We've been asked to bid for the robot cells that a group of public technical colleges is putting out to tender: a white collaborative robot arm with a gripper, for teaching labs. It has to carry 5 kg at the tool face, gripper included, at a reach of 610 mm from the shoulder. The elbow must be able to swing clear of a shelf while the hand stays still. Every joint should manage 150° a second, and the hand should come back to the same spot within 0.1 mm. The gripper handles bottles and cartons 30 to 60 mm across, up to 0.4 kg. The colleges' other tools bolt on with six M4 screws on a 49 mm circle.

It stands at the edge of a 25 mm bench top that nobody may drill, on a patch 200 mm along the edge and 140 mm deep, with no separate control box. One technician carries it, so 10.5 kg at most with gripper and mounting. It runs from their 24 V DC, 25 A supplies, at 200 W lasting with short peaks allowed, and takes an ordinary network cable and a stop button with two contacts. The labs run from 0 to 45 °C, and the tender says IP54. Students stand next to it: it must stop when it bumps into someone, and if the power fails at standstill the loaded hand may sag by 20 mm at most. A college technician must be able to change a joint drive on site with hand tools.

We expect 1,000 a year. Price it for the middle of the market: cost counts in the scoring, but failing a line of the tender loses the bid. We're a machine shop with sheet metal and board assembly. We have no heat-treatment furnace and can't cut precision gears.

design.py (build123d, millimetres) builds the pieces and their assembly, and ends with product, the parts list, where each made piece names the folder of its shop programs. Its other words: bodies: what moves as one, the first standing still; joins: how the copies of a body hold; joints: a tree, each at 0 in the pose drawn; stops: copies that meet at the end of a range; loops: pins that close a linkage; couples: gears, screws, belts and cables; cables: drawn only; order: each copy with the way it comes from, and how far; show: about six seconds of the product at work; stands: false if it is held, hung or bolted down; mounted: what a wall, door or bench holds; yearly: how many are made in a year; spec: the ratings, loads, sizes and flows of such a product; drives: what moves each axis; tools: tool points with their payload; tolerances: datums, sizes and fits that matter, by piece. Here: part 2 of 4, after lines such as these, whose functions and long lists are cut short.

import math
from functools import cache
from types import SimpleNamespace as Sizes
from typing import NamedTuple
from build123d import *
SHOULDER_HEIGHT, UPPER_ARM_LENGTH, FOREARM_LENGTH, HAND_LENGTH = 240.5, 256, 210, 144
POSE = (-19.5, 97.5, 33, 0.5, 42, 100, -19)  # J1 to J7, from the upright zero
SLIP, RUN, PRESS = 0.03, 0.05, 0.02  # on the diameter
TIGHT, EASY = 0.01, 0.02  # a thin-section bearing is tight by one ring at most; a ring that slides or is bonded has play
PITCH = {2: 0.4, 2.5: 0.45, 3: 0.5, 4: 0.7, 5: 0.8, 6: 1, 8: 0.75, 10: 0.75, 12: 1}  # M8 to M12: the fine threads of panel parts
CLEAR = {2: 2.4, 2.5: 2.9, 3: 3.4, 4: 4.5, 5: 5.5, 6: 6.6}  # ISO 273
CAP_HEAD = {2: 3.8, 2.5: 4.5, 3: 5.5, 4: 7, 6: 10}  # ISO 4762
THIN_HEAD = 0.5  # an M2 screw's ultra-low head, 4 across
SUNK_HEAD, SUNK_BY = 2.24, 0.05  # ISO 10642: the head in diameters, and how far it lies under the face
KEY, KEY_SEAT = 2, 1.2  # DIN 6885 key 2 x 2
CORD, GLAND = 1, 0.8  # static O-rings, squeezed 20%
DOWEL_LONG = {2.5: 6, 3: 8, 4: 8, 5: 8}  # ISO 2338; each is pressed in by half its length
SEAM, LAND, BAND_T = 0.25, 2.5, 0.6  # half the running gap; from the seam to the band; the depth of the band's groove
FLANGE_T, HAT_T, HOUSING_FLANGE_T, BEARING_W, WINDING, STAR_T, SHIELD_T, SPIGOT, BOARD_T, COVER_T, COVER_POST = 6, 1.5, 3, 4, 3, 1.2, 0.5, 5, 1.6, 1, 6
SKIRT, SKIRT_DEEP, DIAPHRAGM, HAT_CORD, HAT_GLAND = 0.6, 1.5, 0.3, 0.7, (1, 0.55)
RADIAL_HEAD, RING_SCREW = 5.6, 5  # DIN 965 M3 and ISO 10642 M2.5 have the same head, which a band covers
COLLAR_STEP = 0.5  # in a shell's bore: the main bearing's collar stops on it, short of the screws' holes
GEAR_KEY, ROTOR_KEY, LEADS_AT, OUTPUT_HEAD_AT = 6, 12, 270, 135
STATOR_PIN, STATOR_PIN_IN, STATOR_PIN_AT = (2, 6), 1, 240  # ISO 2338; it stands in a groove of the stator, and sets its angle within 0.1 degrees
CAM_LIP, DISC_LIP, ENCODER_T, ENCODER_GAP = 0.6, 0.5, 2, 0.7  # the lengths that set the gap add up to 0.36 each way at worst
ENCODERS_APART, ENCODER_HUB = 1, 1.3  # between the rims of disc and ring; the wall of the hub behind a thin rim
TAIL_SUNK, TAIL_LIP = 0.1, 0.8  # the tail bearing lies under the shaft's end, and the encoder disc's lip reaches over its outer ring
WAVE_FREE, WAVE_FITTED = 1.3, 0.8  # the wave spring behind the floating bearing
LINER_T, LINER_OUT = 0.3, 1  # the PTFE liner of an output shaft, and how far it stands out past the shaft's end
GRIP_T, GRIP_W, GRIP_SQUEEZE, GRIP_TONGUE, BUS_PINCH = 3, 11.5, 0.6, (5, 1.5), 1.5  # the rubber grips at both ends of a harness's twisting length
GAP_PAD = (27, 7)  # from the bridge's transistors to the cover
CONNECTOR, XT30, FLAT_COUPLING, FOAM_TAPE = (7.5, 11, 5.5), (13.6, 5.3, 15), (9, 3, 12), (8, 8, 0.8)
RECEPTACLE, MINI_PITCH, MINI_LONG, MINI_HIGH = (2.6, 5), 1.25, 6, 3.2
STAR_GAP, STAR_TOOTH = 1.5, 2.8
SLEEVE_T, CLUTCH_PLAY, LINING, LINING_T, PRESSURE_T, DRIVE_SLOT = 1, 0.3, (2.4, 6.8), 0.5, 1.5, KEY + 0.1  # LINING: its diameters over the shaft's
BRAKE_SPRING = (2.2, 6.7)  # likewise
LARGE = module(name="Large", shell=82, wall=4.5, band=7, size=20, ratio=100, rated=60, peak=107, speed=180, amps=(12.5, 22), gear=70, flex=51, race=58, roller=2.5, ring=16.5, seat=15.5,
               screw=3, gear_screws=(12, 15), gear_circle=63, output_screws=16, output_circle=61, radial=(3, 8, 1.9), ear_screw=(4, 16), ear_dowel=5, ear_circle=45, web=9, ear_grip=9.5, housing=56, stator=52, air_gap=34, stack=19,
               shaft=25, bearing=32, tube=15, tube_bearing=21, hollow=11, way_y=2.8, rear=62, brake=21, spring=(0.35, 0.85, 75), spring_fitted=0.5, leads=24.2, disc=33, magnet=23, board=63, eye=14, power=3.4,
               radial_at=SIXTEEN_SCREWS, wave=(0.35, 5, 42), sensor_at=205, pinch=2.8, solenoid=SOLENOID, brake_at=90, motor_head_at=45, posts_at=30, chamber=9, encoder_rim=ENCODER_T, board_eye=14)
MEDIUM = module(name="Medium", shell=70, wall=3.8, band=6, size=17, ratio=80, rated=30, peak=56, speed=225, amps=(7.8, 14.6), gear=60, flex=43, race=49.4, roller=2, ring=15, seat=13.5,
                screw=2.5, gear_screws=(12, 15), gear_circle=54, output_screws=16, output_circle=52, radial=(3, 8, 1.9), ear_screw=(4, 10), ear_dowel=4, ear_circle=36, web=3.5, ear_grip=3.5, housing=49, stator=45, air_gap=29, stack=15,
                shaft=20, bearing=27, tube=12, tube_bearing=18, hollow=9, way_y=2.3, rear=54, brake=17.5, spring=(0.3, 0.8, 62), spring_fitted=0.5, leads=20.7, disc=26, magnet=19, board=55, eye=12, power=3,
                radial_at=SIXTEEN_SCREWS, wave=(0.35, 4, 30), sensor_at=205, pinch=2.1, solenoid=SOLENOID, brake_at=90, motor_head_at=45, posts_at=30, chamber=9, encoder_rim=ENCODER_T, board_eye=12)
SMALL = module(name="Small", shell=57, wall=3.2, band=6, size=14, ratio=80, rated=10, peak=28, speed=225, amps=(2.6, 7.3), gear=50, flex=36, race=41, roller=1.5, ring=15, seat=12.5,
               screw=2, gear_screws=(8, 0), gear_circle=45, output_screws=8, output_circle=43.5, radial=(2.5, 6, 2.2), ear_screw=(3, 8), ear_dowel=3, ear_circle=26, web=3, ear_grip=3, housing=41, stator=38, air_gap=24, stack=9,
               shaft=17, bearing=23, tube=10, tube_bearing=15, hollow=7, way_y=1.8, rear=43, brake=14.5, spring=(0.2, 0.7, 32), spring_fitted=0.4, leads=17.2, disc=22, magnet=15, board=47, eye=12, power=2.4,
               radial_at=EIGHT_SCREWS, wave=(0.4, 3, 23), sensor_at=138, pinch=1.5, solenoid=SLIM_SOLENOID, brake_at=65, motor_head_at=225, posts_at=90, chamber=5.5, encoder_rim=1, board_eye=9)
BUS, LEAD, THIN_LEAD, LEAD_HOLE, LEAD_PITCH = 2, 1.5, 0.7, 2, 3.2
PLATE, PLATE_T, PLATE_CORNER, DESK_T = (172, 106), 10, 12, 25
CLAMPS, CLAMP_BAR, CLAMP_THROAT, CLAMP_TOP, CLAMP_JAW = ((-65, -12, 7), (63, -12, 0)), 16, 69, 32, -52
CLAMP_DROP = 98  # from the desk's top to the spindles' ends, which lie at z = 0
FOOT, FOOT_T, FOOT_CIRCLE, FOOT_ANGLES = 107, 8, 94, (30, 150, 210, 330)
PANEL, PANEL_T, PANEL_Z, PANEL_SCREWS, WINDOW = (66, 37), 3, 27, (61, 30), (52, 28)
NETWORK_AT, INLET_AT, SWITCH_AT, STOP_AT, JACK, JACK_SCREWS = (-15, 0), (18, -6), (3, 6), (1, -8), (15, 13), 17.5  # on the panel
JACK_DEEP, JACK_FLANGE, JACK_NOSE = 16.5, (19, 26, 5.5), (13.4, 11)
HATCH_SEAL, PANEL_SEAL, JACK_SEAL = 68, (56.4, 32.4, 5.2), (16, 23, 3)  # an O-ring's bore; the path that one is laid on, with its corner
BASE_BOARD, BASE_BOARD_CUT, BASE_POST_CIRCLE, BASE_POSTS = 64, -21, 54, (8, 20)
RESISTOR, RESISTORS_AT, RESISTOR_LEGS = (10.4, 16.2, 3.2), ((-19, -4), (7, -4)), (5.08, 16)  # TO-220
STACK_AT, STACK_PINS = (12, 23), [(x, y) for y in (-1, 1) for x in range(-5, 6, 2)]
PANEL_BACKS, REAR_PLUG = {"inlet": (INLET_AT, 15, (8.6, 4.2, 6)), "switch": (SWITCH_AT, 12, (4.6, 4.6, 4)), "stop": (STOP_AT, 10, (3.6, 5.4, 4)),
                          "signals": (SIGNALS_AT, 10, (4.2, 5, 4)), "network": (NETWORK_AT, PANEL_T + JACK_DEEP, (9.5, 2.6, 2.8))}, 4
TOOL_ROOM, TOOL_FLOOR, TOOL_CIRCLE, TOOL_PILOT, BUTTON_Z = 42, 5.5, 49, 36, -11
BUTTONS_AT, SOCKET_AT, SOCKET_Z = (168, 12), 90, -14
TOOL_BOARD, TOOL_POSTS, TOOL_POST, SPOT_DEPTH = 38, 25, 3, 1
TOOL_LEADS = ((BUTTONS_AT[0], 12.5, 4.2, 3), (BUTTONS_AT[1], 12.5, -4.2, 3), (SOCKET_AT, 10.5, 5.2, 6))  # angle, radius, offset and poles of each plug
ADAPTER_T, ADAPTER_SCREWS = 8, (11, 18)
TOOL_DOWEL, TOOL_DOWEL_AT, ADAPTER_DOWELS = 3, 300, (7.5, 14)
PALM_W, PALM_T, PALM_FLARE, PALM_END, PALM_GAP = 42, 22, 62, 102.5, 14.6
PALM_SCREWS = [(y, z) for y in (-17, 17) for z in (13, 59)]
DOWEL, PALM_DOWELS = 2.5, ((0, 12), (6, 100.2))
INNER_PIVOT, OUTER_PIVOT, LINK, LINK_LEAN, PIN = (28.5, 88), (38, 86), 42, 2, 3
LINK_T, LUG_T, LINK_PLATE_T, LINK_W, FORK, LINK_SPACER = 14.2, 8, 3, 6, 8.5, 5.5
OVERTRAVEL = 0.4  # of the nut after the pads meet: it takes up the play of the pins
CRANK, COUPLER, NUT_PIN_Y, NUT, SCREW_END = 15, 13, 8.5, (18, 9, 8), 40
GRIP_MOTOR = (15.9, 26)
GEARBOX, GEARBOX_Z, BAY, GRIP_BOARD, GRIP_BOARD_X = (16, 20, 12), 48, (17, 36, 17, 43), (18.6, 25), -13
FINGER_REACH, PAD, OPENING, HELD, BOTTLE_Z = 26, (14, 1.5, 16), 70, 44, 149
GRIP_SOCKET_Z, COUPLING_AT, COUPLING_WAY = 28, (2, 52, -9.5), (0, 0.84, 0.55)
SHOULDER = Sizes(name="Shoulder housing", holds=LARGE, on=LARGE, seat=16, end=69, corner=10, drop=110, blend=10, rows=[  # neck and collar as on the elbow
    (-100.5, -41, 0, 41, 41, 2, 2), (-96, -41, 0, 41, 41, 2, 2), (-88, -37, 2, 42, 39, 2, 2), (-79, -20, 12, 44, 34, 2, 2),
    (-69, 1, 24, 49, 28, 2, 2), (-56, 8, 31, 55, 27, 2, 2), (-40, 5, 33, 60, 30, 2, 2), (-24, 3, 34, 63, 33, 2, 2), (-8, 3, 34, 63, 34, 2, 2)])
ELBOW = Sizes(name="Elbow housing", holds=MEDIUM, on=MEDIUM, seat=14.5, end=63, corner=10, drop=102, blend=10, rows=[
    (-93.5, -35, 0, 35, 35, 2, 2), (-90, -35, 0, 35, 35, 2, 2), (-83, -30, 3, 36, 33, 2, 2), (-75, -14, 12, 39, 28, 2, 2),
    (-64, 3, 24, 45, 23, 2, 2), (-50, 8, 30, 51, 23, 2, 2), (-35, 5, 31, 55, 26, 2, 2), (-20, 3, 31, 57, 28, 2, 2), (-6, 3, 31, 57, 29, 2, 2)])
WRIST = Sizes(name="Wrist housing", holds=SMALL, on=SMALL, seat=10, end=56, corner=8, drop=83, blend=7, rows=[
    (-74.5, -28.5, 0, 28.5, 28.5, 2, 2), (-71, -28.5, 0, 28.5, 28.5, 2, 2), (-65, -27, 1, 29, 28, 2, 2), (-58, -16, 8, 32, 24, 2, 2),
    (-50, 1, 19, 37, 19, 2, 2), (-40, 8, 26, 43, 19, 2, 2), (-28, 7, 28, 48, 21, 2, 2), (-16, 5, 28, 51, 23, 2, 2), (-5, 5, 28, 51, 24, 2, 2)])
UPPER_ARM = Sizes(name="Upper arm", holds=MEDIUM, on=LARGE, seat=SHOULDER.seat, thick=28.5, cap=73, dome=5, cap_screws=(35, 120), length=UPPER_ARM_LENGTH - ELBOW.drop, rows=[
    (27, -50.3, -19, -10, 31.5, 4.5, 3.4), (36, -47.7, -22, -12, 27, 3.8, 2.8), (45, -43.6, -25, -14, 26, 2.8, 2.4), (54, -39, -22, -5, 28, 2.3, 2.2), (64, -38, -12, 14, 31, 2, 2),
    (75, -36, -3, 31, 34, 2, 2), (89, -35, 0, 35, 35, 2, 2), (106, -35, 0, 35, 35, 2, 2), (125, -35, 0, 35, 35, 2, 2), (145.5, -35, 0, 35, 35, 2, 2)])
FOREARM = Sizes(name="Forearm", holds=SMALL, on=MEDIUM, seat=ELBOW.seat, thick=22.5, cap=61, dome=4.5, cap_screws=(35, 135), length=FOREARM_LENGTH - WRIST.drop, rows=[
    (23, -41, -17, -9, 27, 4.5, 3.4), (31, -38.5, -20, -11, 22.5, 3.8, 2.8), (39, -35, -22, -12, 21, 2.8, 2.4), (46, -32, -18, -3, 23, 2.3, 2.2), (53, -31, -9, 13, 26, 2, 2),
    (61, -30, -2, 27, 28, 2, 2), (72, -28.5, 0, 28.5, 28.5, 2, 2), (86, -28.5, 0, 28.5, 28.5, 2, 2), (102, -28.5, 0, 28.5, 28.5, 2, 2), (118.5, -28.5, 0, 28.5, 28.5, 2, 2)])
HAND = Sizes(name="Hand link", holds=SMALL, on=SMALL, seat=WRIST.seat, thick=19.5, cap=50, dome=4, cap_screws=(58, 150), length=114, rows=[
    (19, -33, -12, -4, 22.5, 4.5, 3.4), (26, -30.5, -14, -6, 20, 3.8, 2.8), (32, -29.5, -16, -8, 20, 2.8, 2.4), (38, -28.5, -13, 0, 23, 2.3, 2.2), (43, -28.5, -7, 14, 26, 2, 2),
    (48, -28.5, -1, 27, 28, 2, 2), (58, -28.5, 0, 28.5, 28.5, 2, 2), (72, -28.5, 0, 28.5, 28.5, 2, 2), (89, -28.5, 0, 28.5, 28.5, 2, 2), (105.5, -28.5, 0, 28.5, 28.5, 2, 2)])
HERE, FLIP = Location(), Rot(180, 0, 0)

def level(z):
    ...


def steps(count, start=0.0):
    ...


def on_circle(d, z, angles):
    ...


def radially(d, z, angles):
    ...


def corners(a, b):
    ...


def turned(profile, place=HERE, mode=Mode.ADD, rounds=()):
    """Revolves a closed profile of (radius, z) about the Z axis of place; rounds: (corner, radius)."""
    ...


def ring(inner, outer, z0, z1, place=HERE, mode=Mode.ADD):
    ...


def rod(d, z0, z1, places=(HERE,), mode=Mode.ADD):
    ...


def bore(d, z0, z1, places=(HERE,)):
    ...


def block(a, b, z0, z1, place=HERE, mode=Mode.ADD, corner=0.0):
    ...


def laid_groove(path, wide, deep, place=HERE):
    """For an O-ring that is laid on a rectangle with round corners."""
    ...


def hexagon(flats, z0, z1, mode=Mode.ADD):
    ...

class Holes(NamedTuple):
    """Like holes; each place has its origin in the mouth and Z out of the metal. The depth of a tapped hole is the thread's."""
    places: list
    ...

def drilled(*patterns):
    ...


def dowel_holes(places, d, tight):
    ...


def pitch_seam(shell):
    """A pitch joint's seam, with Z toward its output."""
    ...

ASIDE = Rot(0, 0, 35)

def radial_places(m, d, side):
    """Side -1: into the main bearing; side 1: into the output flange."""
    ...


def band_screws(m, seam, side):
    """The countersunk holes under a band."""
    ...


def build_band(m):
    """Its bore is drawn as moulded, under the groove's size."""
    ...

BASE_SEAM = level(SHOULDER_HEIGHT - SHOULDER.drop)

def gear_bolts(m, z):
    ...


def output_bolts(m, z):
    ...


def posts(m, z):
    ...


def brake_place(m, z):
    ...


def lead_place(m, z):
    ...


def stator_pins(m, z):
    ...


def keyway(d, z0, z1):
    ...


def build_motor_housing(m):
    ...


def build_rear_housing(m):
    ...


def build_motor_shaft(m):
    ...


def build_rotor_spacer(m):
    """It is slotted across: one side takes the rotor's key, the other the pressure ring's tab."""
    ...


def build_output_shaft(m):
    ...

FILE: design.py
def build_shield(m):
    """The small one is too narrow for a bridge at the brake's pin, and is open there."""
    nose = CLEAR[m.solenoid.thread]
    with BuildPart() as shield:
        ring(m.shaft + LINING[1] + 0.8, m.stator - 0.6, 0, SHIELD_T)
        for spots, deep, wide in ((lead_place(m, 0)[1:2], 3.4, 3 * LEAD_PITCH + 1), (on_circle(2 * m.leads, 0, [m.sensor_at]), 3.4, 2 * LEAD_PITCH + 1), (brake_place(m, 0), 2 * nose if m is SMALL else nose, nose)):
            for place in spots:
                block(10 + deep, wide, 0, SHIELD_T, place * Pos(5, 0, 0), Mode.SUBTRACT, 1.5)
    return shield.part


def build_brake_wheel(m):
    with BuildPart() as wheel:
        with BuildSketch() as star:
            Circle(m.brake - 2)
            with PolarLocations(m.brake - 2, 12):
                RectangleRounded(2 * STAR_TOOTH, 3, 0.5)
            fillet([v for v in star.vertices() if abs(Vector(v).length - (m.brake - 2)) < 0.01], 0.8)
            Circle((m.shaft + CLUTCH_PLAY) / 2 + SLEEVE_T, mode=Mode.SUBTRACT)
        extrude(amount=STAR_T)
    return wheel.part


def build_pressure_ring(m):
    """It carries the front lining, and turns with the rotor spacer by its tab."""
    with BuildPart() as plate:
        with BuildSketch():
            Circle((m.shaft + LINING[1]) / 2 + 0.5)
            Circle((m.shaft + CLUTCH_PLAY) / 2 + SLEEVE_T, mode=Mode.SUBTRACT)
            with Locations((-(m.shaft + CLUTCH_PLAY) / 2 - SLEEVE_T, 0)):
                Rectangle(2 * SLEEVE_T, DRIVE_SLOT - CLUTCH_PLAY)
        extrude(amount=PRESSURE_T)
    return plate.part


def grip_holes(m):
    """Diameter and y; each is smaller than the pair that it holds."""
    return [(m.pinch, m.way_y), (BUS_PINCH, -m.way_y)]


def cover_grip_outline():
    """X runs from the cover to the board, which squeeze it; the tongue stands in the cover's slot. Each corner with its radius."""
    x, (wide, long) = (COVER_POST + GRIP_SQUEEZE) / 2, GRIP_TONGUE
    half = [(x, GRIP_W / 2), (-x, GRIP_W / 2), (-x, wide / 2), (-x - long, wide / 2)]
    return [(a, b, 0.5) for a, b in half] + [(a, -b, 0.5) for a, b in half[::-1]]


def build_cover_grip(m):
    with BuildPart() as grip:
        with BuildSketch() as outline:
            Polygon(*[corner[:2] for corner in cover_grip_outline()], align=None)
            fillet(outline.vertices(), cover_grip_outline()[0][2])
        extrude(amount=GRIP_T)
        for d, y in grip_holes(m):
            bore(d, 0, GRIP_T, [Pos(0, y)])
    return grip.part


def build_flange_grip(m):
    """Drawn as cut, larger than its well."""
    with BuildPart() as grip:
        rod(m.grip_well + GRIP_SQUEEZE, 0, GRIP_T)
        for d, y in grip_holes(m):
            bore(d, 0, GRIP_T, [Pos(0, y)])
    return grip.part


def build_module_cover(m):
    with BuildPart() as cover:
        ring(m.hollow, m.rear + 1, 0, COVER_T)
        block(GRIP_T + 0.1, GRIP_TONGUE[0] + 0.1, 0, COVER_T, Pos(m.grip_x + GRIP_T / 2, 0), Mode.SUBTRACT, 0.3)
        block(30, 11, 0, COVER_T, Pos(m.in_x - 18, 0, 0), Mode.SUBTRACT, 2)
        bore(CLEAR[2], 0, COVER_T, posts(m, 0))
    return cover.part


def build_driver_board(m):
    with BuildPart() as board:
        ring(m.board_eye, m.board, 0, BOARD_T)
        block(6, m.rear, 0, BOARD_T, Pos(-m.rear / 2 - 1, 0, 0), Mode.SUBTRACT)
        for place in brake_place(m, 0):
            bore(m.solenoid.eye, -BOARD_T, 0, [FLIP * place])
        bore(2.2, -BOARD_T, 0, [FLIP * place for place in posts(m, 0)])
    return board.part


def make_large_band():
    return build_band(LARGE)


def make_medium_band():
    return build_band(MEDIUM)


def make_small_band():
    return build_band(SMALL)


def make_large_brake_wheel():
    return build_brake_wheel(LARGE)


def make_medium_brake_wheel():
    return build_brake_wheel(MEDIUM)


def make_small_brake_wheel():
    return build_brake_wheel(SMALL)


def make_large_pressure_ring():
    return build_pressure_ring(LARGE)


def make_medium_pressure_ring():
    return build_pressure_ring(MEDIUM)


def make_small_pressure_ring():
    return build_pressure_ring(SMALL)


def make_large_cover_grip():
    return build_cover_grip(LARGE)


def make_medium_cover_grip():
    return build_cover_grip(MEDIUM)


def make_small_cover_grip():
    return build_cover_grip(SMALL)


def make_large_flange_grip():
    return build_flange_grip(LARGE)


def make_medium_flange_grip():
    return build_flange_grip(MEDIUM)


def make_small_flange_grip():
    return build_flange_grip(SMALL)


def make_large_driver_board():
    return build_driver_board(LARGE)


def make_medium_driver_board():
    return build_driver_board(MEDIUM)


def make_small_driver_board():
    return build_driver_board(SMALL)


def make_large_module_cover():
    return build_module_cover(LARGE)


def make_medium_module_cover():
    return build_module_cover(MEDIUM)


def make_small_module_cover():
    return build_module_cover(SMALL)


def make_large_motor_housing():
    return build_motor_housing(LARGE)


def make_medium_motor_housing():
    return build_motor_housing(MEDIUM)


def make_small_motor_housing():
    return build_motor_housing(SMALL)


def make_large_motor_shaft():
    return build_motor_shaft(LARGE)


def make_medium_motor_shaft():
    return build_motor_shaft(MEDIUM)


def make_small_motor_shaft():
    return build_motor_shaft(SMALL)


def make_large_output_shaft():
    return build_output_shaft(LARGE)


def make_medium_output_shaft():
    return build_output_shaft(MEDIUM)


def make_small_output_shaft():
    return build_output_shaft(SMALL)


def make_large_rear_housing():
    return build_rear_housing(LARGE)


def make_medium_rear_housing():
    return build_rear_housing(MEDIUM)


def make_small_rear_housing():
    return build_rear_housing(SMALL)


def make_large_rotor_spacer():
    return build_rotor_spacer(LARGE)


def make_medium_rotor_spacer():
    return build_rotor_spacer(MEDIUM)


def make_small_rotor_spacer():
    return build_rotor_spacer(SMALL)


def make_large_shield():
    return build_shield(LARGE)


def make_medium_shield():
    return build_shield(MEDIUM)


def make_small_shield():
    return build_shield(SMALL)


# ---------------------------------------------------------------- joint module, bought parts
def raceway(m, side):
    """One ring's face toward the other, from the back, with its V; the rollers run between the radial and the axial screws. side: 1 for the outer ring."""
    r, half = m.race / 2 + side * 0.02, m.roller / math.sqrt(2)
    z = -m.screw_z - m.radial[0] / 2 - 0.6 - half
    return [(r, z - half), (r + half, z), (r, z + half)]


def main_ring_holes(m):
    return [Holes([place * FLIP for place in gear_bolts(m, -m.ring)], m.screw, 4.2), Holes(radial_places(m, m.gear, -1), m.radial[0], RING_SCREW - m.radial[2] + 0.6)]


def make_main_bearing_outer(m):
    """Its skirt centres the hat's rim and the motor housing."""
    r, gap, front, skirt = (m.gear - SLIP) / 2, m.race / 2 + 0.02, -m.spline - 0.3, m.face - SKIRT_DEEP
    with BuildPart() as outer:
        turned([(gap, -m.ring), *raceway(m, 1), (gap, front), (r + COLLAR_STEP - 0.1, front), (r + COLLAR_STEP - 0.1, m.collar), (r, m.collar), (r, skirt, 0.2), (m.pilot / 2, skirt), (m.pilot / 2, -m.ring)])
        for holes in main_ring_holes(m):
            bore(holes.d, -holes.depth, 0.2, holes.places)
    return outer.part


def make_circular_spline(m):
    teeth, r, gap = m.flex / 2 + 0.1, m.gear / 2 - 0.3, m.race / 2 - 0.02
    with BuildPart() as spline:
        turned([(teeth, m.spline), (teeth, -m.spline), (teeth + 0.3, -m.spline), (teeth + 0.3, 1 - m.ring), (gap, 1 - m.ring), *raceway(m, -1), (gap, -m.spline), (r, -m.spline), (r, m.spline)], ASIDE)
        ring(m.flex + 1, m.flex + 4, m.spline - GLAND, m.spline, mode=Mode.SUBTRACT)
        bore(m.screw, -2 * m.spline, 0, output_bolts(m, m.spline))
    return spline.part


def make_flexspline(m):
    """Only the hat's rim is clamped; its tube and diaphragm stand free."""
    r, rim, edge, top, brim = m.flex / 2, m.hat_seal / 2 - 0.8, (m.pilot - EASY) / 2, m.spline - 1.4, -m.ring - 0.4
    with BuildPart() as hat:
        turned([(r - 0.5, top), (r, top), (r, brim), (rim, brim), (rim, -m.ring), (edge, -m.ring), (edge, m.face), (rim, m.face), (rim, brim - DIAPHRAGM),
                (r - DIAPHRAGM, brim - DIAPHRAGM), (r - DIAPHRAGM, m.nose - 7), (r - 0.5, m.nose - 6)])
        bore(m.screw + 0.2, 0, HAT_T, gear_bolts(m, m.face))
    return hat.part


def make_wave_generator(m):
    """Its lip stops on the motor shaft's end; the recess before it takes the nose bearing, which shuts it in."""
    r, hub, lip = m.flex / 2 - 0.55, (m.tube_bearing + SLIP) / 2, m.tip + CAM_LIP
    with BuildPart() as cam:
        turned([(hub, m.nose, 0.3), (r - 4.5, m.nose), (r - 4.5, m.nose - 1), (r - 1, m.nose - 1), (r - 1, m.nose), (r, m.nose), (r, m.nose - 6), (r - 1, m.nose - 6), (r - 1, m.nose - 5),
                (r - 4.5, m.nose - 5), (r - 4.5, m.nose - 6), (hub + 3, m.nose - 6), (hub + 3, m.cam_back), (hub, m.cam_back, 0.3), (hub, m.tip), (hub - 1, m.tip), (hub - 1, lip), (hub, lip)], ASIDE)
        keyway(m.tube_bearing, m.cam_back, m.tip - 0.3)
    return cam.part


def make_stator(m):
    """Its three phases and the thermistor in its winding end in stiff pins, which the driver board plugs onto. A groove behind one tooth clocks it."""
    r, gap = m.stator / 2, m.air_gap / 2 + 0.2
    with BuildPart() as stator:
        ring(2 * gap, 2 * r, m.stack_back, m.stack_front)
        ring(2 * gap + 2, 2 * r - 2, m.stack_back - WINDING, m.stack_back)
        ring(2 * gap + 2, 2 * r - 3, m.stack_front, m.stack_front + WINDING)
        block(2 * STATOR_PIN_IN + 0.4, STATOR_PIN[0] + RUN, m.stack_back, m.stack_front, on_circle(m.stator, 0, [STATOR_PIN_AT])[0], Mode.SUBTRACT)
        for place in stator_pins(m, 0):
            turned([(0, m.stack_back - 1), (LEAD / 2, m.stack_back - 1), (LEAD / 2, m.board_z + 1.5, 0.4), (0, m.board_z + 1.5)], place)
        with Locations(*on_circle(2 * gap, m.stack_front - m.stack / 2, steps(12, 15))):
            Box(1.6, 1.5, m.stack, mode=Mode.SUBTRACT)
    return stator.part


def make_rotor(m):
    with BuildPart() as rotor:
        ring(m.shaft, m.air_gap - 0.6, m.stack_back, m.stack_front, ASIDE)
        ring(m.shaft, m.shaft + 4.5, m.hub_back, m.stack_front, ASIDE)
        keyway(m.shaft, m.hub_back, m.stack_front)
    return rotor.part


def make_bearing_ring(hole, outside, outer):
    a, b, w = hole / 2, outside / 2, BEARING_W
    groove = lambda r: [(r, w / 2 - 0.7), (r - 0.35, w / 2), (r, w / 2 + 0.7)]
    with BuildPart() as bearing:
        turned([(b, w, 0.25), (b, 0, 0.25), (b - 1.1, 0), (b - 1.1, 0.2), (a + 1.12, 0.2), *groove(a + 1.12), (a + 1.12, w - 0.2), (b - 1.1, w - 0.2), (b - 1.1, w)] if outer
               else [(a, 0, 0.25), (a + 1.1, 0), *groove(a + 1.1), (a + 1.1, w), (a, w, 0.25)])
    return bearing.part


def make_ring(inner, outer, height):
    with BuildPart() as part:
        ring(inner, outer, 0, height)
    return part.part


def make_o_ring(hole, cord):
    with BuildPart() as seal:
        Torus((hole + cord) / 2, cord / 2)
    return seal.part


def make_laid_o_ring(wide, high, corner, cord=CORD):
    with BuildPart() as seal:
        with BuildSketch(mode=Mode.PRIVATE) as path:
            RectangleRounded(wide, high, corner)
        with BuildSketch(Plane.XZ):
            with Locations((wide / 2, 0)):
                Circle(cord / 2)
        sweep(path=path.wire())
    return seal.part


def make_key(length):
    with BuildPart() as key:
        with BuildSketch():
            SlotOverall(length, KEY)
        extrude(amount=KEY)
    return key.part


def make_motor_disc(m):
    """Its lip stops on the motor shaft's tail, and shuts the tail bearing in."""
    face = m.tail - DISC_LIP
    with BuildPart() as disc:
        ring(m.tube_bearing - 2 * TAIL_LIP, m.disc, face, face + m.encoder_rim)
        ring(m.shaft, m.shaft + 2 * ENCODER_HUB, face, face + ENCODER_T)
        bore(m.shaft + EASY, m.tail, face + ENCODER_T)
    return disc.part


def make_output_ring(m):
    with BuildPart() as magnet:
        ring(m.tube - 1, m.magnet, 0, m.encoder_rim)
        ring(m.tube - 1, m.tube - 1 + 2 * ENCODER_HUB, 0, ENCODER_T)
    return magnet.part


def read_heads(m):
    """Place on the driver board's underside, and height, of the heads that read the motor's disc and the output's ring."""
    return [(on_circle(d, m.board_z, [angle])[0], face - ENCODER_GAP - m.board_z)
            for d, angle, face in ((m.disc - 3, m.motor_head_at, m.tail - DISC_LIP), (m.magnet - 2, OUTPUT_HEAD_AT, m.magnet_z - ENCODER_T))]


def make_read_head(height):
    with BuildPart() as head:
        block(3, 4, 0, height)
    return head.part


def make_brake_spring(m):
    """Drawn at its free height, into the rotor's hub and the pressure ring."""
    thick, free, _ = m.spring
    (a, b), low = ((m.shaft + over) / 2 for over in BRAKE_SPRING), (m.spring_fitted - free) / 2
    with BuildPart() as spring:
        turned([(a, low + free), (b, low + thick), (b, low), (a, low + free - thick)])
    return spring.part


def make_wave_spring(m):
    """Drawn at its free height, into the bearing and the seat's floor."""
    thick, waves, _ = m.wave
    rise = lambda angle: (WAVE_FITTED - thick + (WAVE_FREE - thick) * math.cos(math.radians(waves * angle))) / 2
    rims = [Edge.make_spline([on_circle(d, rise(angle), [angle])[0].position for angle in steps(12 * waves)], periodic=True) for d in (m.bearing - 2.2, m.bearing - 0.2)]
    with BuildPart() as spring:
        add(Solid.extrude(Face.make_surface_from_curves(*rims), (0, 0, thick)))
    return spring.part


def make_brake_lining(m):
    return make_ring(*(m.shaft + over for over in LINING), LINING_T)


def make_harness_liner(m):
    with BuildPart() as liner:
        ring(m.hollow - 2 * LINER_T, m.hollow - RUN, m.tube_end - LINER_OUT, m.top - GRIP_T)
        ring(m.hollow - 2 * LINER_T, m.grip_well - 1, m.top - GRIP_T - LINER_T, m.top - GRIP_T)
    return liner.part


def make_gap_pad():
    """As thick as the room under the cover: the transistors sink into it."""
    with BuildPart() as pad:
        block(*GAP_PAD, 0, COVER_POST)
    return pad.part


def make_lead_sleeve(m):
    return make_ring(LEAD + RUN, LEAD_HOLE - RUN, m.stack_back - WINDING - m.board_z - RECEPTACLE[1] - 0.5)


def make_receptacle():
    (wide, high), r = RECEPTACLE, (LEAD - PRESS) / 2
    with BuildPart() as receptacle:
        turned([(0, 0), (wide / 2, 0), (wide / 2, high), (r, high, 0.4), (r, 0.8), (0, 0.8)])
    return receptacle.part


def make_mini_socket(poles):
    wide = poles * MINI_PITCH + 0.5
    with BuildPart() as socket:
        block(MINI_LONG - 1.5, wide + 1.2, 0, MINI_HIGH, Pos(MINI_LONG / 2 + 0.75, 0))
        block(4.7, wide, 0.5, 2.3, Pos(2.35, 0), Mode.SUBTRACT)
        block(4.7, 0.8, 0.5, 2.7, Pos(2.35, 0.6), Mode.SUBTRACT)
    return socket.part


def make_mini_plug(poles):
    with BuildPart() as plug:
        block(4.5, poles * MINI_PITCH + 0.5 + 2 * PRESS, 0.5, 2.3, Pos(2.25, 0))
        block(4.5, 0.8, 0.5, 2.7, Pos(2.25, 0.6))
    return plug.part


def make_brake_solenoid(s):
    guide, room, nose, r = s.pin / 2 + 0.02, s.pin / 2 + 0.55, s.thread / 2, s.body / 2
    with BuildPart() as solenoid:
        turned([(guide, 5.8), (nose, 5.8, 0.4), (nose, 0), (r, 0), (r, -s.long, 0.3), (0, -s.long), (0, -4), (room, -4), (room, -0.2), (guide, -0.2)])
        for side in (1, -1):
            block(2, 8, -s.long, 2 - s.long, Pos(side * (s.flats / 2 + 1), 0, 0), Mode.SUBTRACT)
    return solenoid.part

def make_brake_pin(s):
    """Drawn released; its armature stops the stroke."""
    r = s.pin / 2
    with BuildPart() as pin:
        turned([(0, 0), (r + 0.5, 0), (r + 0.5, 1.5), (r, 1.5), (r, 10.5, 0.3), (0, 10.5)])
    return pin.part


def make_pin(d, length):
    with BuildPart() as pin:
        turned([(0, 0), (d / 2, 0, d / 10), (d / 2, length, d / 10), (0, length)])
    return pin.part


def make_harness_socket():
    long, wide, high = CONNECTOR
    with BuildPart() as socket:
        block(long - 2, wide, 0, high, Pos(long / 2 + 1, 0, 0))
        block(8, wide - 1.6, 0.8, high - 1.4, Pos(2, 0, 0), Mode.SUBTRACT)
        block(8, 1.6, 0.8, high - 0.7, Pos(2, 2, 0), Mode.SUBTRACT)
    return socket.part


def make_harness_plug():
    _, wide, high = CONNECTOR
    with BuildPart() as plug:
        block(2, wide, 0.3, high, Pos(1, 0, 0))
        block(4, wide - 1.6 + 2 * PRESS, 0.8, high - 1.4, Pos(3.8, 0, 0))
        block(4, 1.6, 0.8, high - 0.7, Pos(3.8, 2, 0))
    return plug.part


def make_coupling_half(size, male):
    wide, high, long = size
    with BuildPart() as half:
        block(wide, high, *((long - 5, long) if male else (0, long - 5)), corner=1)
        block(wide - 1.8, high - 1.4, 3, long - 5, Pos(0.3, 0), Mode.ADD if male else Mode.SUBTRACT, 0.6)
    return half.part


def make_foam_tape():
    with BuildPart() as tape:
        block(*FOAM_TAPE[:2], 0, FOAM_TAPE[2])
    return tape.part


def resistor_legs():
    return [(side * RESISTOR_LEGS[0] / 2, RESISTOR_LEGS[1]) for side in (1, -1)]


def make_to220():
    """A resistor or the thermostat on the base cover; its legs are bent up through the power board."""
    wide, long, high = RESISTOR
    with BuildPart() as resistor:
        block(wide, long, 0, high, Pos(0, long / 2 - 3.2))
        for x, y in resistor_legs():
            block(0.8, 4, 1.3, 1.9, Pos(x, y - 2))
            block(0.8, 0.6, 1.3, BASE_POSTS[0] + BOARD_T + 0.8, Pos(x, y))
        bore(3.2, 0, high)
    return resistor.part


def make_stacking_half(male):
    """2 x 6 poles at 2 mm, from the power board up to the controller."""
    top = BASE_POSTS[1]
    with BuildPart() as half:
        block(len(STACK_PINS), 4, *((0, top - 4.8) if male else (top - 4.3, top)))
        for spot in STACK_PINS:
            block(0.5 + 2 * PRESS * male, 0.5, top - 4.8, top - 0.5 - 0.5 * male, Pos(*spot), Mode.ADD if male else Mode.SUBTRACT)
    return half.part


# ---------------------------------------------------------------- fasteners
def make_screw(standard, d, length):
    r, tip = d / 2, [(d / 2, -length, 0.11 * d), (0, -length)]
    wide, high = {"ISO4762": (CAP_HEAD[d] / 2, d), "ISO7045": (d, 0.8 * d), "ISO7380": (0.95 * d, 0.55 * d), "ISO10642": (SUNK_HEAD * r, 0), "DIN965": (RADIAL_HEAD / 2, 0)}[standard]
    with BuildPart() as screw:
        turned([(0, high), (wide, high, (0.1 if standard == "ISO4762" else 0.4) * d), (wide, 0), (r, 0), *tip] if high else [(0, 0), (wide, 0), (r, r - wide), *tip])
        if standard == "ISO7045":
            block(d, d / 4, high - d / 2, high, mode=Mode.SUBTRACT)
            block(d / 4, d, high - d / 2, high, mode=Mode.SUBTRACT)
        else:
            hexagon((0.8 if standard == "ISO4762" else 0.62) * d, high - 0.45 * d, high, Mode.SUBTRACT)
    return screw.part


def make_thin_head_screw(d, length):
    with BuildPart() as screw:
        turned([(0, THIN_HEAD), (d, THIN_HEAD, 0.1 * d), (d, 0), (d / 2, 0), (d / 2, -length, 0.11 * d), (0, -length)])
        hexagon(0.62 * d, THIN_HEAD - 0.45 * d, THIN_HEAD, Mode.SUBTRACT)
    return screw.part


def make_spacer_post(d, length):
    """Hexagon spacer: tapped from the top, with a stud of 5 below z = 0."""
    with BuildPart() as post:
        hexagon(d + 1.5, 0, length)
        rod(d, -5, 0)
        bore(d, length - 4.8, length)
    return post.part


def make_nut(d, flats, height):
    with BuildPart() as nut:
        hexagon(flats, 0, height)
        bore(d, 0, height)
    return nut.part


# ---------------------------------------------------------------- panel parts, plugs and clamps, bought
def make_round_fitting(thread, deep, high, mouth, mouth_deep):
    """A button's or socket's shell: bezel on z = 0, thread below."""
    with BuildPart() as fitting:
        turned([(0, -deep), (thread / 2, -deep, 0.4), (thread / 2, 0), (thread / 2 + 1, 0), (thread / 2 + 1, high, 0.4), (mouth / 2, high), (mouth / 2, high - mouth_deep), (0, high - mouth_deep)])
    return fitting.part


def make_bridge_plug():
    with BuildPart() as plug:
        turned([(0, -3), (2.75 + PRESS, -3, 0.3), (2.75 + PRESS, 3), (4.5, 3), (4.5, 5, 0.6), (0, 5)])
    return plug.part


def keyed_nose(name, z, mode=Mode.ADD):
    """The nose of a rear plug from z on, or the recess for it."""
    wide, high, long = PANEL_BACKS[name][2]
    with BuildSketch(Plane.XY.offset(z)) as nose:
        Rectangle(wide + 2 * PRESS * (mode is Mode.ADD), high)
        chamfer(nose.vertices().sort_by_distance((wide, high, 0))[0], 1.2)
    extrude(nose.sketch, long + 0.2 * (mode is Mode.SUBTRACT), mode=mode)


def make_panel_fitting(name, thread, *mouth):
    """With an O-ring's groove under a wider bezel, and a keyed recess in its back for the plug of its lead."""
    deep = PANEL_BACKS[name][1]
    shell = make_round_fitting(thread, deep, *mouth)
    with BuildPart() as fitting:
        add(shell)
        ring(thread, thread + 3.6, 0, 2)
        ring(thread, thread + 2.6, 0, GLAND, mode=Mode.SUBTRACT)
        keyed_nose(name, -deep, Mode.SUBTRACT)
    return fitting.part


def make_rear_plug(name):
    wide, high, _ = PANEL_BACKS[name][2]
    with BuildPart() as plug:
        block(wide + 1.6, high + 1.2, -REAR_PLUG, 0, corner=1)
        keyed_nose(name, 0)
    return plug.part


def make_network_jack():
    """Potted behind its contacts, so that it is tight with or without a plug. Its O-ring runs round the nose and both screws, whose holes are blind."""
    with BuildPart() as jack:
        block(*JACK, -JACK_DEEP, 0)
        block(*JACK_FLANGE[:2], -JACK_FLANGE[2], 0, corner=2)
        block(*JACK_NOSE, 0, PANEL_T, corner=1)
        laid_groove(JACK_SEAL, 1.4 * CORD, GLAND)
        block(11.8, 8.2, PANEL_T - 13, PANEL_T, mode=Mode.SUBTRACT)  # RJ45, IEC 60603-7
        keyed_nose("network", -JACK_DEEP, Mode.SUBTRACT)
        bore(2, -4, 0, [Pos(0, side * JACK_SCREWS / 2) for side in (1, -1)])
    return jack.part


def make_network_plug():
    with BuildPart() as plug:
        block(11.8 + 2 * PRESS, 8.2, -13, 5)
        block(12.4, 10, 5, 22, corner=2)
        turned([(0, 22), (4.8, 22), (4, 34), (0, 34)])
        block(4, 1.2, 3, 16, Pos(0, 5.3))
    return plug.part


def make_power_plug():
    with BuildPart() as plug:
        turned([(0, -6), (4 + PRESS, -6, 0.4), (4 + PRESS, 2), (5.5, 2, 0.5), (5.8, 12), (5.8, 22), (4, 32), (3.5, 40), (0, 40)])
    return plug.part


def make_clamp_frame():
    r, bend = CLAMP_BAR / 2, 16
    with BuildPart() as frame:
        with BuildLine(Plane.YZ):
            FilletPolyline((0, CLAMP_TOP), (r - CLAMP_THROAT, CLAMP_TOP), (r - CLAMP_THROAT, CLAMP_JAW), (0, CLAMP_JAW), radius=bend)
        with BuildSketch(Plane.XZ):
            with Locations((0, CLAMP_TOP)):
                RectangleRounded(CLAMP_BAR, CLAMP_BAR + 3, r - 0.5)
        sweep()
        with BuildPart() as head:
            block(20, 28, PLATE_T + 8, CLAMP_TOP + 10, corner=7)
            fillet(head.edges().group_by(Axis.Z)[-1], 4)
        rod(18, PLATE_T, PLATE_T + 8)
        rod(20, CLAMP_JAW - 11, CLAMP_JAW + 11)
        bore(10, CLAMP_JAW - 11, CLAMP_JAW + 11)
    return frame.part


def make_clamp_spindle():
    with BuildPart() as spindle:
        turned([(0, -DESK_T), (16, -DESK_T), (16, -DESK_T - 3), (5, -DESK_T - 8), (5, 14 - CLAMP_DROP), (0, 14 - CLAMP_DROP)])
        hexagon(17, -CLAMP_DROP, 14 - CLAMP_DROP)  # for a torque wrench
    return spindle.part


# ---------------------------------------------------------------- tool end
TOOL_SEAM = level(HAND.length - HAND_LENGTH)


def tool_end_profile():
    """Outside from the flange to the seam, then inside, and the pilot recess in the flange."""
    m, seam = SMALL, TOOL_SEAM.position.Z
    r, seat = m.shell / 2, m.gear / 2
    return [(r, 0, 0.4), (r, seam + LAND + m.band), (r - BAND_T, seam + LAND + m.band), (r - BAND_T, seam + LAND), (r, seam + LAND), (r, seam + SEAM, 0.2),
            (seat, seam + SEAM, 0.5), (seat, seam + m.top), (TOOL_ROOM / 2, seam + m.top), (TOOL_ROOM / 2, -TOOL_FLOOR), (0, -TOOL_FLOOR), (0, -1.7), (TOOL_PILOT / 2, -1.7), (TOOL_PILOT / 2, 0, 0.3)]


def tool_fittings(sink=SPOT_DEPTH):
    """The two buttons and the socket."""
    return radially(SMALL.shell - 2 * sink, BUTTON_Z, BUTTONS_AT) + radially(SMALL.shell - 2 * sink, SOCKET_Z, [SOCKET_AT])


def tool_plug_places():
    return [Rot(0, 0, angle) * Pos(r, offset, -TOOL_FLOOR - TOOL_POST - BOARD_T) * Rot(0, 0, math.copysign(90, offset)) * FLIP for angle, r, offset, _ in TOOL_LEADS]


def tool_posts(z):
    return [place * FLIP for place in on_circle(TOOL_POSTS, z, (45, 225))]


def tool_end_holes():
    wall, (*buttons, socket) = (SMALL.shell - TOOL_ROOM) / 2 + 1, tool_fittings(0)
    return Sizes(band=band_screws(SMALL, TOOL_SEAM, 1), flange=Holes(on_circle(TOOL_CIRCLE, 0, steps(6, 30)), 4, 7, tap=True), dowel=dowel_holes(on_circle(TOOL_CIRCLE, 0, [TOOL_DOWEL_AT]), TOOL_DOWEL, False),
                 board=Holes(tool_posts(-TOOL_FLOOR), 2, TOOL_FLOOR - 1.7, through=True, tap=True), buttons=Holes(buttons, 10, wall, through=True, tap=True, counterbore=(12.5, SPOT_DEPTH)),
                 socket=Holes([socket], 8, wall, through=True, tap=True, counterbore=(10.5, SPOT_DEPTH)))


def make_tool_end():
    with BuildPart() as end:
        turned(tool_end_profile(), Rot(0, 0, 45))
        drilled(*vars(tool_end_holes()).values())
    return end.part


def make_tool_board():
    with BuildPart() as board:
        rod(TOOL_BOARD, 0, BOARD_T)
        bore(2.2, -BOARD_T, 0, tool_posts(0))
    return board.part


def adapter_profile():
    r, pilot = SMALL.shell / 2, (TOOL_PILOT - SLIP) / 2
    return [(0, ADAPTER_T), (r, ADAPTER_T, 0.6), (r, 0, 0.4), (pilot, 0), (pilot, -1.4, 0.3), (0, -1.4)]


def adapter_holes():
    return [Holes(on_circle(TOOL_CIRCLE, ADAPTER_T, FOOT_ANGLES), CLEAR[4], ADAPTER_T, through=True),
            Holes([place * level(-1.4) * FLIP for place in corners(*ADAPTER_SCREWS)], CLEAR[3], ADAPTER_T + 1.4, through=True, counterbore=(6, ADAPTER_T + 1.4 - 3.3)),
            dowel_holes([place * FLIP for place in on_circle(TOOL_CIRCLE, 0, [TOOL_DOWEL_AT])], TOOL_DOWEL, True),
            dowel_holes([Pos(ADAPTER_DOWELS[0], side * ADAPTER_DOWELS[1], ADAPTER_T) for side in (1, -1)], DOWEL, True)]


def make_gripper_adapter():
    with BuildPart() as adapter:
        turned(adapter_profile())
        drilled(*adapter_holes())
    return adapter.part


def make_gripper_socket():
    with BuildPart() as socket:
        block(6.9, 6.9, -3.1, 0.1)
        block(10, 10, -4.5, -3.05)
        rod(9, 0.05, 1.5)
        bore(5, -3, 1.5)
    return socket.part


def make_gripper_plug():
    with BuildPart() as plug:
        turned([(0, -3), (2.5 + PRESS, -3, 0.3), (2.5 + PRESS, 1.5), (3.4, 1.5), (3.4, 6), (3.8, 6), (3.8, 16), (3.4, 16), (3.4, 17), (4, 17), (4, 27, 0.8), (0, 27)])
        turned([(0, 0), (3, 0), (3, 9), (3.4, 9), (3.4, 13), (2, 15), (0, 15)], level(21.5) * Rot(-90, 0, 0))
    return plug.part


TOOL_PLUG_KNEE = level(7) * Rot(0, 22, 0)


def make_tool_plug():
    with BuildPart() as plug:
        turned([(0, -3), (2.5 + PRESS, -3, 0.3), (2.5 + PRESS, 2), (3.8, 2), (3.8, 7), (0, 7)])
        turned([(0, -2.2), (4.6, -2.2, 1), (4.6, 22, 1.2), (0, 22)], TOOL_PLUG_KNEE)
    return plug.part


def make_lead_coupling():
    with BuildPart() as coupling:
        turned([(1.3, 0), (3, 0, 0.6), (3, 3), (4.2, 3, 0.4), (4.2, 9, 0.4), (3.5, 9), (3.5, 17, 0.4), (2, 17), (2, 20), (1.3, 20)])
    return coupling.part


def make_lead_boot():
    with BuildPart() as boot:
        turned([(2, 17), (3.2, 17), (2.4, 31), (1.3, 31), (1.3, 20), (2, 20)])
    return boot.part


# ---------------------------------------------------------------- gripper: its flat pieces are drawn with X across, Y toward the fingers and Z through
def lean(length, degrees):
    return Vector(length * math.sin(math.radians(degrees)), length * math.cos(math.radians(degrees)))


def crank_pin(turn):
    """Where the right link's crank pin stands when the link has swung outward by turn."""
    return Vector(INNER_PIVOT) + lean(CRANK, turn - 90)


def nut_level(turn):
    pin = crank_pin(turn)
    return pin.Y - math.sqrt(COUPLER**2 - (pin.X - NUT_PIN_Y) ** 2)


def swing(opening):
    return math.degrees(math.asin((lean(LINK, LINK_LEAN).X + (opening - HELD) / 2) / LINK)) - LINK_LEAN


NUT_TRAVEL = [round(nut_level(swing(opening)) - nut_level(0), 3) for opening in (0, OPENING)]
KNUCKLE = Vector(INNER_PIVOT) + lean(LINK, LINK_LEAN)
HEEL = Vector(OUTER_PIVOT) - Vector(INNER_PIVOT)
FINGER_FACE = HELD / 2 + PAD[1] - KNUCKLE.X


def both(x, y):
    return [(x, y), (-x, y)]


def palm_holes(cover):
    """The cover's outside is z = 0, and so is the body's; they meet at half the palm's thickness."""
    half, at = PALM_T / 2, lambda spots, z: [Pos(x, y, z) for x, y in spots]
    screws = Holes([place * FLIP for place in at(PALM_SCREWS, 0)], CLEAR[2.5], half, through=True, counterbore=(5, 3)) if cover else Holes(at(PALM_SCREWS, half), 2.5, 5, tap=True)
    return Sizes(screws=screws, pivots=Holes(at(both(*INNER_PIVOT) + both(*OUTER_PIVOT), half - PALM_GAP / 2), PIN + RUN, half - PALM_GAP / 2, through=True, ream=True, sink=PIN + 0.7),
                 dowels=Holes(at([(-x if cover else x, y) for x, y in PALM_DOWELS], half), DOWEL + (0.06 if cover else -PRESS), 3.5 if cover else 3, ream=True),
                 pins=dowel_holes([Pos(x, ADAPTER_T, half - ADAPTER_DOWELS[0]) * Rot(90, 0, 0) for x, _ in both(ADAPTER_DOWELS[1], 0) if not cover], DOWEL, False),
                 foot=Holes([Pos(x, ADAPTER_T, half - ADAPTER_SCREWS[0] / 2) * Rot(90, 0, 0) for x, _ in both(ADAPTER_SCREWS[1] / 2, 0)], 3, 5.7, tap=True))


def palm_half(cover):
    half, side, (x, y), nut = PALM_T / 2, PALM_W / 2, OUTER_PIVOT, nut_level(0)
    cut = lambda wide, y0, y1, deep, corner, at=0: block(wide, y1 - y0, half - deep, half, Pos(at, (y0 + y1) / 2), Mode.SUBTRACT, corner)
    with BuildPart() as palm:
        with BuildSketch() as outline:
            edge = [(side, ADAPTER_T, 0), (side, PALM_FLARE + 6, 14), (x + 4.5, y - 6, 6), (x + 4.5, y + 4, 5), (side + 5, PALM_END, 10)]
            edge += [(-a, b, radius) for a, b, radius in edge[::-1]]
            Polygon(*[corner[:2] for corner in edge], align=None)
            for a, b, radius in edge[1:-1]:
                fillet(outline.vertices().sort_by_distance((a, b, 0))[0], radius)
        extrude(amount=half)
        with BuildSketch(Plane.XY.offset(half)) as room:  # for the links
            edge = [(0, GEARBOX_Z + GEARBOX[2] + 2.5), (12, GEARBOX_Z + GEARBOX[2] + 2.5), (side, y - 11), (x - 8, y - 9.5), (x - 4, y - 18), (x + 12, y - 18), (x + 12, PALM_END + 8), (13.5, PALM_END + 8), (13.5, PALM_END - 4.5), (0, PALM_END - 4.5)][1:-1]
            Polygon(*edge, *[(-a, b) for a, b in edge[::-1]], align=None)
            fillet(room.vertices(), 3.2)
        extrude(amount=-PALM_GAP / 2, mode=Mode.SUBTRACT)
        cut(BAY[1], BAY[2], BAY[3], BAY[0] / 2, 2.2)
        cut(GRIP_MOTOR[0] + 0.3, BAY[3] - 5, GEARBOX_Z + 5, GEARBOX[0] / 2 + 0.03, 2.2)
        cut(GEARBOX[1] + 0.1, GEARBOX_Z - 0.03, GEARBOX_Z + GEARBOX[2] + 0.03, GEARBOX[0] / 2 + 0.03, 2.2)
        cut(6, GEARBOX_Z + 5, nut, 3, 2.2)
        cut(NUT[1] + 0.1, nut + NUT_TRAVEL[0] - OVERTRAVEL - NUT[2] / 2, nut + NUT_TRAVEL[1] + NUT[2] / 2, NUT[0] / 2 + 0.05, 2.2)
        cut(BOARD_T + 0.1, BAY[2] + 6.1, BAY[3] - 6.1, GRIP_BOARD[0] / 2 + 0.1, 0.8, GRIP_BOARD_X * (-1 if cover else 1))
        cut(10, GRIP_SOCKET_Z - 3.5, GRIP_SOCKET_Z + 3.5, 3.5, 0, side if cover else -side)
        drilled(*vars(palm_holes(cover)).values())
    return palm.part


def make_gripper_body():
    return palm_half(False)


def make_gripper_cover():
    return palm_half(True)


def pin_holes(spots, thick, fit):
    return Holes([Pos(x, y, thick / 2) for x, y in spots], PIN + fit, thick, through=True, ream=True, sink=PIN + 0.6)


def inner_link_holes():
    return [pin_holes([(0, 0), tuple(lean(LINK, LINK_LEAN))[:2]], LINK_T, -PRESS), pin_holes([(-CRANK, 0)], LUG_T, RUN)]


def make_inner_link():
    with BuildPart() as link:
        with BuildSketch() as outline:
            with Locations(lean(LINK / 2, LINK_LEAN)):
                SlotCenterToCenter(LINK, LINK_W + 1, rotation=90 - LINK_LEAN)
            with Locations((-CRANK / 2, 0)):
                SlotCenterToCenter(CRANK, LINK_W + 1)
            fillet(outline.vertices().sort_by_distance((-LINK_W / 2, LINK_W / 2, 0))[0], 3.5)
        extrude(amount=LINK_T / 2, both=True)
        for z in (LUG_T / 2, -LINK_T / 2):
            block(CRANK, 2 * LINK_W, z, z + (LINK_T - LUG_T) / 2, Pos(-CRANK - 0.5, 0), Mode.SUBTRACT)
        block(20, 20, -LUG_T / 2 - 0.1, LUG_T / 2 + 0.1, Pos(0, LINK - FORK + 10), Mode.SUBTRACT)
        drilled(*inner_link_holes())
    return link.part


def finger_holes():
    return [pin_holes([(0, 0), (HEEL.X, HEEL.Y)], LUG_T, RUN)]


def make_finger():
    with BuildPart() as finger:
        with BuildSketch() as outline:
            edge = [(FINGER_FACE, 2, 2), (-2, -3.5, 3), (HEEL.X + 3.2, HEEL.Y - 3.8, 3), (HEEL.X + 3.2, HEEL.Y + 2, 3), (FINGER_FACE + 6, 10, 6), (FINGER_FACE + 3.5, FINGER_REACH, 2), (FINGER_FACE, FINGER_REACH, 0.5)]
            Polygon(*[corner[:2] for corner in edge], align=None)
            for a, b, radius in edge:
                fillet(outline.vertices().sort_by_distance((a, b, 0))[0], radius)
        extrude(amount=LINK_T / 2, both=True)
        for z in (LUG_T / 2, -LINK_T / 2):
            block(40, 20, z, z + (LINK_T - LUG_T) / 2, Pos(0, -5.5), Mode.SUBTRACT)
        drilled(*finger_holes())
    return finger.part


def make_finger_pad():
    with BuildPart() as pad:
        block(PAD[0], PAD[2], 0, PAD[1], corner=1)
    return pad.part


def plate_holes(length):
    return Holes([Pos(0, y, LINK_PLATE_T) for y in (0, length)], PIN - PRESS, LINK_PLATE_T, through=True, ream=True, sink=PIN + 0.6)


def link_plate(length):
    with BuildPart() as plate:
        with BuildSketch():
            with Locations((0, length / 2)):
                SlotCenterToCenter(length, LINK_W, rotation=90)
        extrude(amount=LINK_PLATE_T)
        drilled(plate_holes(length))
    return plate.part


def make_outer_link():
    return link_plate(LINK)


def link_spacer_profile():
    r, hole, half = LINK_SPACER / 2, PIN / 2 + 0.05, LINK_T / 2 - LINK_PLATE_T
    return [(r, half, 0.2), (r, -half), (hole, -half), (hole, half)]


def make_link_spacer():
    """It backs the upper plate while the pivot pin is pressed through."""
    with BuildPart() as spacer:
        turned(link_spacer_profile())
    return spacer.part


def make_coupler():
    return link_plate(COUPLER)


def drive_nut_holes():
    return [pin_holes(both(NUT_PIN_Y, 0), LUG_T, RUN), Holes([Pos(0, NUT[2] / 2, 0) * Rot(-90, 0, 0)], 4, NUT[2], through=True, tap=True)]


def make_drive_nut():
    with BuildPart() as nut:
        block(2 * NUT_PIN_Y + 7, NUT[2], -LUG_T / 2, LUG_T / 2, corner=3.5)
        block(NUT[1], NUT[2], -NUT[0] / 2, NUT[0] / 2, corner=2.5)
        drilled(*drive_nut_holes())
    return nut.part


def make_gripper_board():
    with BuildPart() as board:
        with BuildSketch() as outline:
            Rectangle(BAY[0] - 1.2, GRIP_BOARD[1])
            Rectangle(GRIP_BOARD[0], 12)
            fillet([v for v in outline.vertices() if abs(v.X) < BAY[0] / 2], 0.6)
        extrude(amount=BOARD_T)
    return board.part


def make_gripper_motor():
    with BuildPart() as motor:
        block(GEARBOX[1], GEARBOX[2], -GEARBOX[0] / 2, GEARBOX[0] / 2, Pos(0, GEARBOX[2] / 2), corner=2.5)
        rod(GRIP_MOTOR[0], -GRIP_MOTOR[1], 0, [Rot(-90, 0, 0)])
        turned([(0, 4), (2.53, 4), (2.53, 8.06), (1.52, 8.06), (1.52, GEARBOX[2]), (0, GEARBOX[2])], Rot(-90, 0, 0), Mode.SUBTRACT)
    return motor.part


def make_lead_screw():
    with BuildPart() as screw:
        turned([(0, 4.03), (2.5, 4.03), (2.5, 8.03), (1.5, 8.03), (1.5, GEARBOX[2] + 0.5), (2, GEARBOX[2] + 0.5), (2, SCREW_END, 0.4), (0, SCREW_END)], Rot(-90, 0, 0))
    return screw.part


def make_bottle():
    r = HELD / 2
    wall = [(12.5, 27), (12.5, 22), (r - 1, 10), (r, 7), (r, -8), (r - 3, -12), (r - 3, -17), (r, -22), (r, -51), (r - 2, -53)]
    with BuildPart() as bottle:
        turned([*wall, (0, -53), (0, -52.3), *[(a - 0.7, max(z, -52.3)) for a, z in wall[::-1]]])
    return bottle.part


# ---------------------------------------------------------------- where each copy stands, what holds it, and the order of assembly
BODIES = ("base", "shoulder", "upper arm", "elbow", "forearm", "wrist", "hand", "tool")
DESK = level(CLAMP_DROP)
FRAMES = [DESK * level(PLATE_T)]
for axis, angle in enumerate(POSE):
    FRAMES.append(FRAMES[-1] * (Rot(-angle, 0, 0) if axis % 2 else level((SHOULDER_HEIGHT, UPPER_ARM_LENGTH, FOREARM_LENGTH, HAND_LENGTH)[axis // 2]) * Rot(0, 0, angle)))
SHELLS = (None, SHOULDER, UPPER_ARM, ELBOW, FOREARM, WRIST, HAND)
SEAMS = [FRAMES[k] * (pitch_seam(shell) if k % 2 else level(shell.length) if shell else BASE_SEAM) for k, shell in enumerate(SHELLS)]
OUTPUTS = [seam * Rot(0, 0, angle) for seam, angle in zip(SEAMS, POSE)]
PALM = FRAMES[7] * Plane((0, 0, 0), x_dir=(0, -1, 0), z_dir=(-1, 0, 0)).location

places, pieces, bodies, joins, joints, couples, drives, cables = {}, {}, {name: [] for name in BODIES}, [], [], [], [], []
X, Y, Z = Vector(1, 0, 0), Vector(0, 1, 0), Vector(0, 0, 1)


def point(frame, at=(0, 0, 0)):
    return [round(v, 4) for v in (frame * Pos(*at)).position]


def way(frame, along=Z):
    return [round(v, 7) for v in (frame * Pos(*along)).position - frame.position]


def made(material, finish):
    return {"material": material, "finish": finish}


def bought(name, material, finish, grams, *threads):
    return {"bought": name, "material": material, "finish": finish, "grams": round(grams, 2), **({"threads": list(threads)} if threads else {})}


def thread(d, z0, z1, place=HERE, male=False, pitch=None):
    return {"male": male, "d": d, "pitch": pitch or PITCH[d], "from": point(place, (0, 0, z0)), "to": point(place, (0, 0, z1))}


def put(piece, body, spots, what):
    """Sets copies of a piece on a body, and gives their names."""
    pieces[piece] = what if "bought" in what else {"folder": piece.lower().replace(" ", "_"), **what}
    known = places.setdefault(piece, [])
    names = [f"{piece}-{len(known) + k + 1}" for k in range(len(spots))]
    known += spots
    bodies.setdefault(body, []).extend(names)
    return names


def place_of(copy):
    piece, _, k = copy.rpartition("-")
    return places[piece][int(k) - 1]


def join(copies, other, how):
    joins.extend([copy, other[0], how] for copy in copies)
    return copies


def step(copies, frame, along, travel):
    return {"put": copies, "from": way(frame, along), "travel": travel}


def each(copies, travel=16):
    """A step for each copy, along its own axis."""
    return [step([copy], place_of(copy), Z, travel) for copy in copies]


def screws(standard, d, length, body, frame, spots, locked=True):
    kind = {"ISO4762": "Cap", "ISO10642": "Countersunk", "ISO7045": "Pan", "ISO7380": "Button"}[standard]
    return put(f"{kind} screw M{d}x{length}" + ", thread lock" * locked, body, [frame * spot for spot in spots], {"bought": f"{standard} M{d}x{length}" + " 12.9" * (kind == "Cap"), **({"finish": "steel"} if d == 6 else {})})


def cover_screws(m, body, frame):
    """The small module's have thin heads, which clear the floor of the wrist's drum."""
    spots = [spot * FLIP for spot in posts(m, m.cover_z - COVER_T)]
    if m is not SMALL:
        return screws("ISO7045", 2, 5, body, frame, spots)
    what = bought(f"ultra-low head screw M2 x 5, head 4 x {THIN_HEAD}, hexalobular socket", "steel", "blackened steel", 0.15, thread(2, 0, -5, male=True))
    return put("Thin head screw M2x5, thread lock", body, [frame * spot for spot in spots], what)


def dowels(d, body, frame, holes, seat):
    """Pressed into the holes of seat."""
    long = DOWEL_LONG[d]
    return join(put(f"Dowel {d}x{long}", body, [frame * spot * level(-long / 2) for spot in holes.places], {"bought": f"ISO2338 {d}x{long}"}), seat, "press")


def mini_connector(poles, body, spots, board):
    """The sockets on a board, and the plugs of the leads that come to them."""
    sockets, plugs = (put(f"Lead {half} {poles}-pole", body, spots, bought(f"keyed wire-to-board {half}, {poles} poles of 2 A at {MINI_PITCH}", "PA6", "white plastic", 0.04 * poles)) for half in ("socket", "plug"))
    return join(sockets, board, "solder"), [join([plug], [socket], "press")[0] for plug, socket in zip(plugs, sockets)]


def spacer_posts(d, length, body, spots):
    return put(f"Spacer post M{d}x{length}", body, spots, bought(f"hexagon spacer M{d} x {length}, male and female", "brass", "brass", 0.035 * d * length, thread(d, 0, -5, male=True), thread(d, length, length - 4.8)))


def o_ring(hole, cord=CORD):
    return {"bought": f"ORING {hole:g}x{cord:g}", "material": "rubber NBR"}


def seals(hole, body, spots):
    return put(f"O-ring {hole:g}x{CORD}", body, spots, o_ring(hole))


def ball_bearing(hole, outside, spot, inner_body, outer_body):
    code = {10: 6700, 12: 6701, 15: 6702, 17: 6703, 20: 6704, 25: 6705}[hole]
    what = lambda grams: bought(f"sealed deep-groove ball bearing {code}-2RS C3, {hole} x {outside} x {BEARING_W}", "bearing steel", "steel", grams)
    return put(f"Bearing {code} inner ring", inner_body, [spot], what(0.1 * hole)), put(f"Bearing {code} outer ring", outer_body, [spot], what(0.14 * outside))

def under_band(m, body, frame, side):
    """The steps that fix a shell to a module, and hide the screws under a band."""
    d, long, grip = m.radial
    length, spots = long if side > 0 else RING_SCREW, radial_places(m, m.gear + 2 * (grip - SUNK_BY), side)
    if m is SMALL:
        fixing = screws("ISO10642", d, length, body, frame, spots)
    else:
        what = bought(f"countersunk screw DIN 965 M{d} x {length} 8.8, hexalobular socket", "steel", "blackened steel", 0.06 * length, thread(d, (d - RADIAL_HEAD) / 2, -length, male=True))
        fixing = put(f"Countersunk screw M{d}x{length}, thread lock", body, [frame * spot for spot in spots], what)
    return [*each(fixing), {"put": put(f"{m.name} band", body, [frame * level(side * m.screw_z)], made("silicone", "#1c1c1c plastic")), "in_place": "opened"}]


def cable(d, finish, corners, radius=None, ease=0.0):
    """A cable along corners (body, frame, point), with an arc at each that starts ease or more before it."""
    spots, through = [Vector(point(frame, at)) for _, frame, at in corners], []
    runs = [(b - a).normalized() for a, b in zip(spots, spots[1:])]
    for k, ((body, _, _), spot) in enumerate(zip(corners, spots)):
        a, b = runs[max(k - 1, 0)], runs[min(k, len(runs) - 1)]
        reach = max((radius or 3 * d + 0.15) * math.tan(math.radians(a.get_angle(b)) / 2), ease * (a.get_angle(b) > 1))
        for at, along in [(spot - a * reach, a), (spot + b * reach, b)] if reach > 0.3 else [(spot, a)]:
            if not through or (at - Vector(through[-1][1])).length > 0.3:
                through.append([body, [round(v, 3) for v in at], [round(v, 4) for v in along]])
    cables.append({"d": d, "finish": finish, "through": through})


def on(body, frame, *spots):
    return [(body, frame, spot) for spot in spots]


ALUMINIUM, BLACK, WHITE, BOARD = made("aluminium 6061-T6", "aluminium"), made("aluminium 6061-T6", "#2e2e31 anodised aluminium"), made("aluminium A356", "#e8e6e2 paint"), made("FR4", "green")
GRIP_RUBBER = made("silicone", "black rubber")
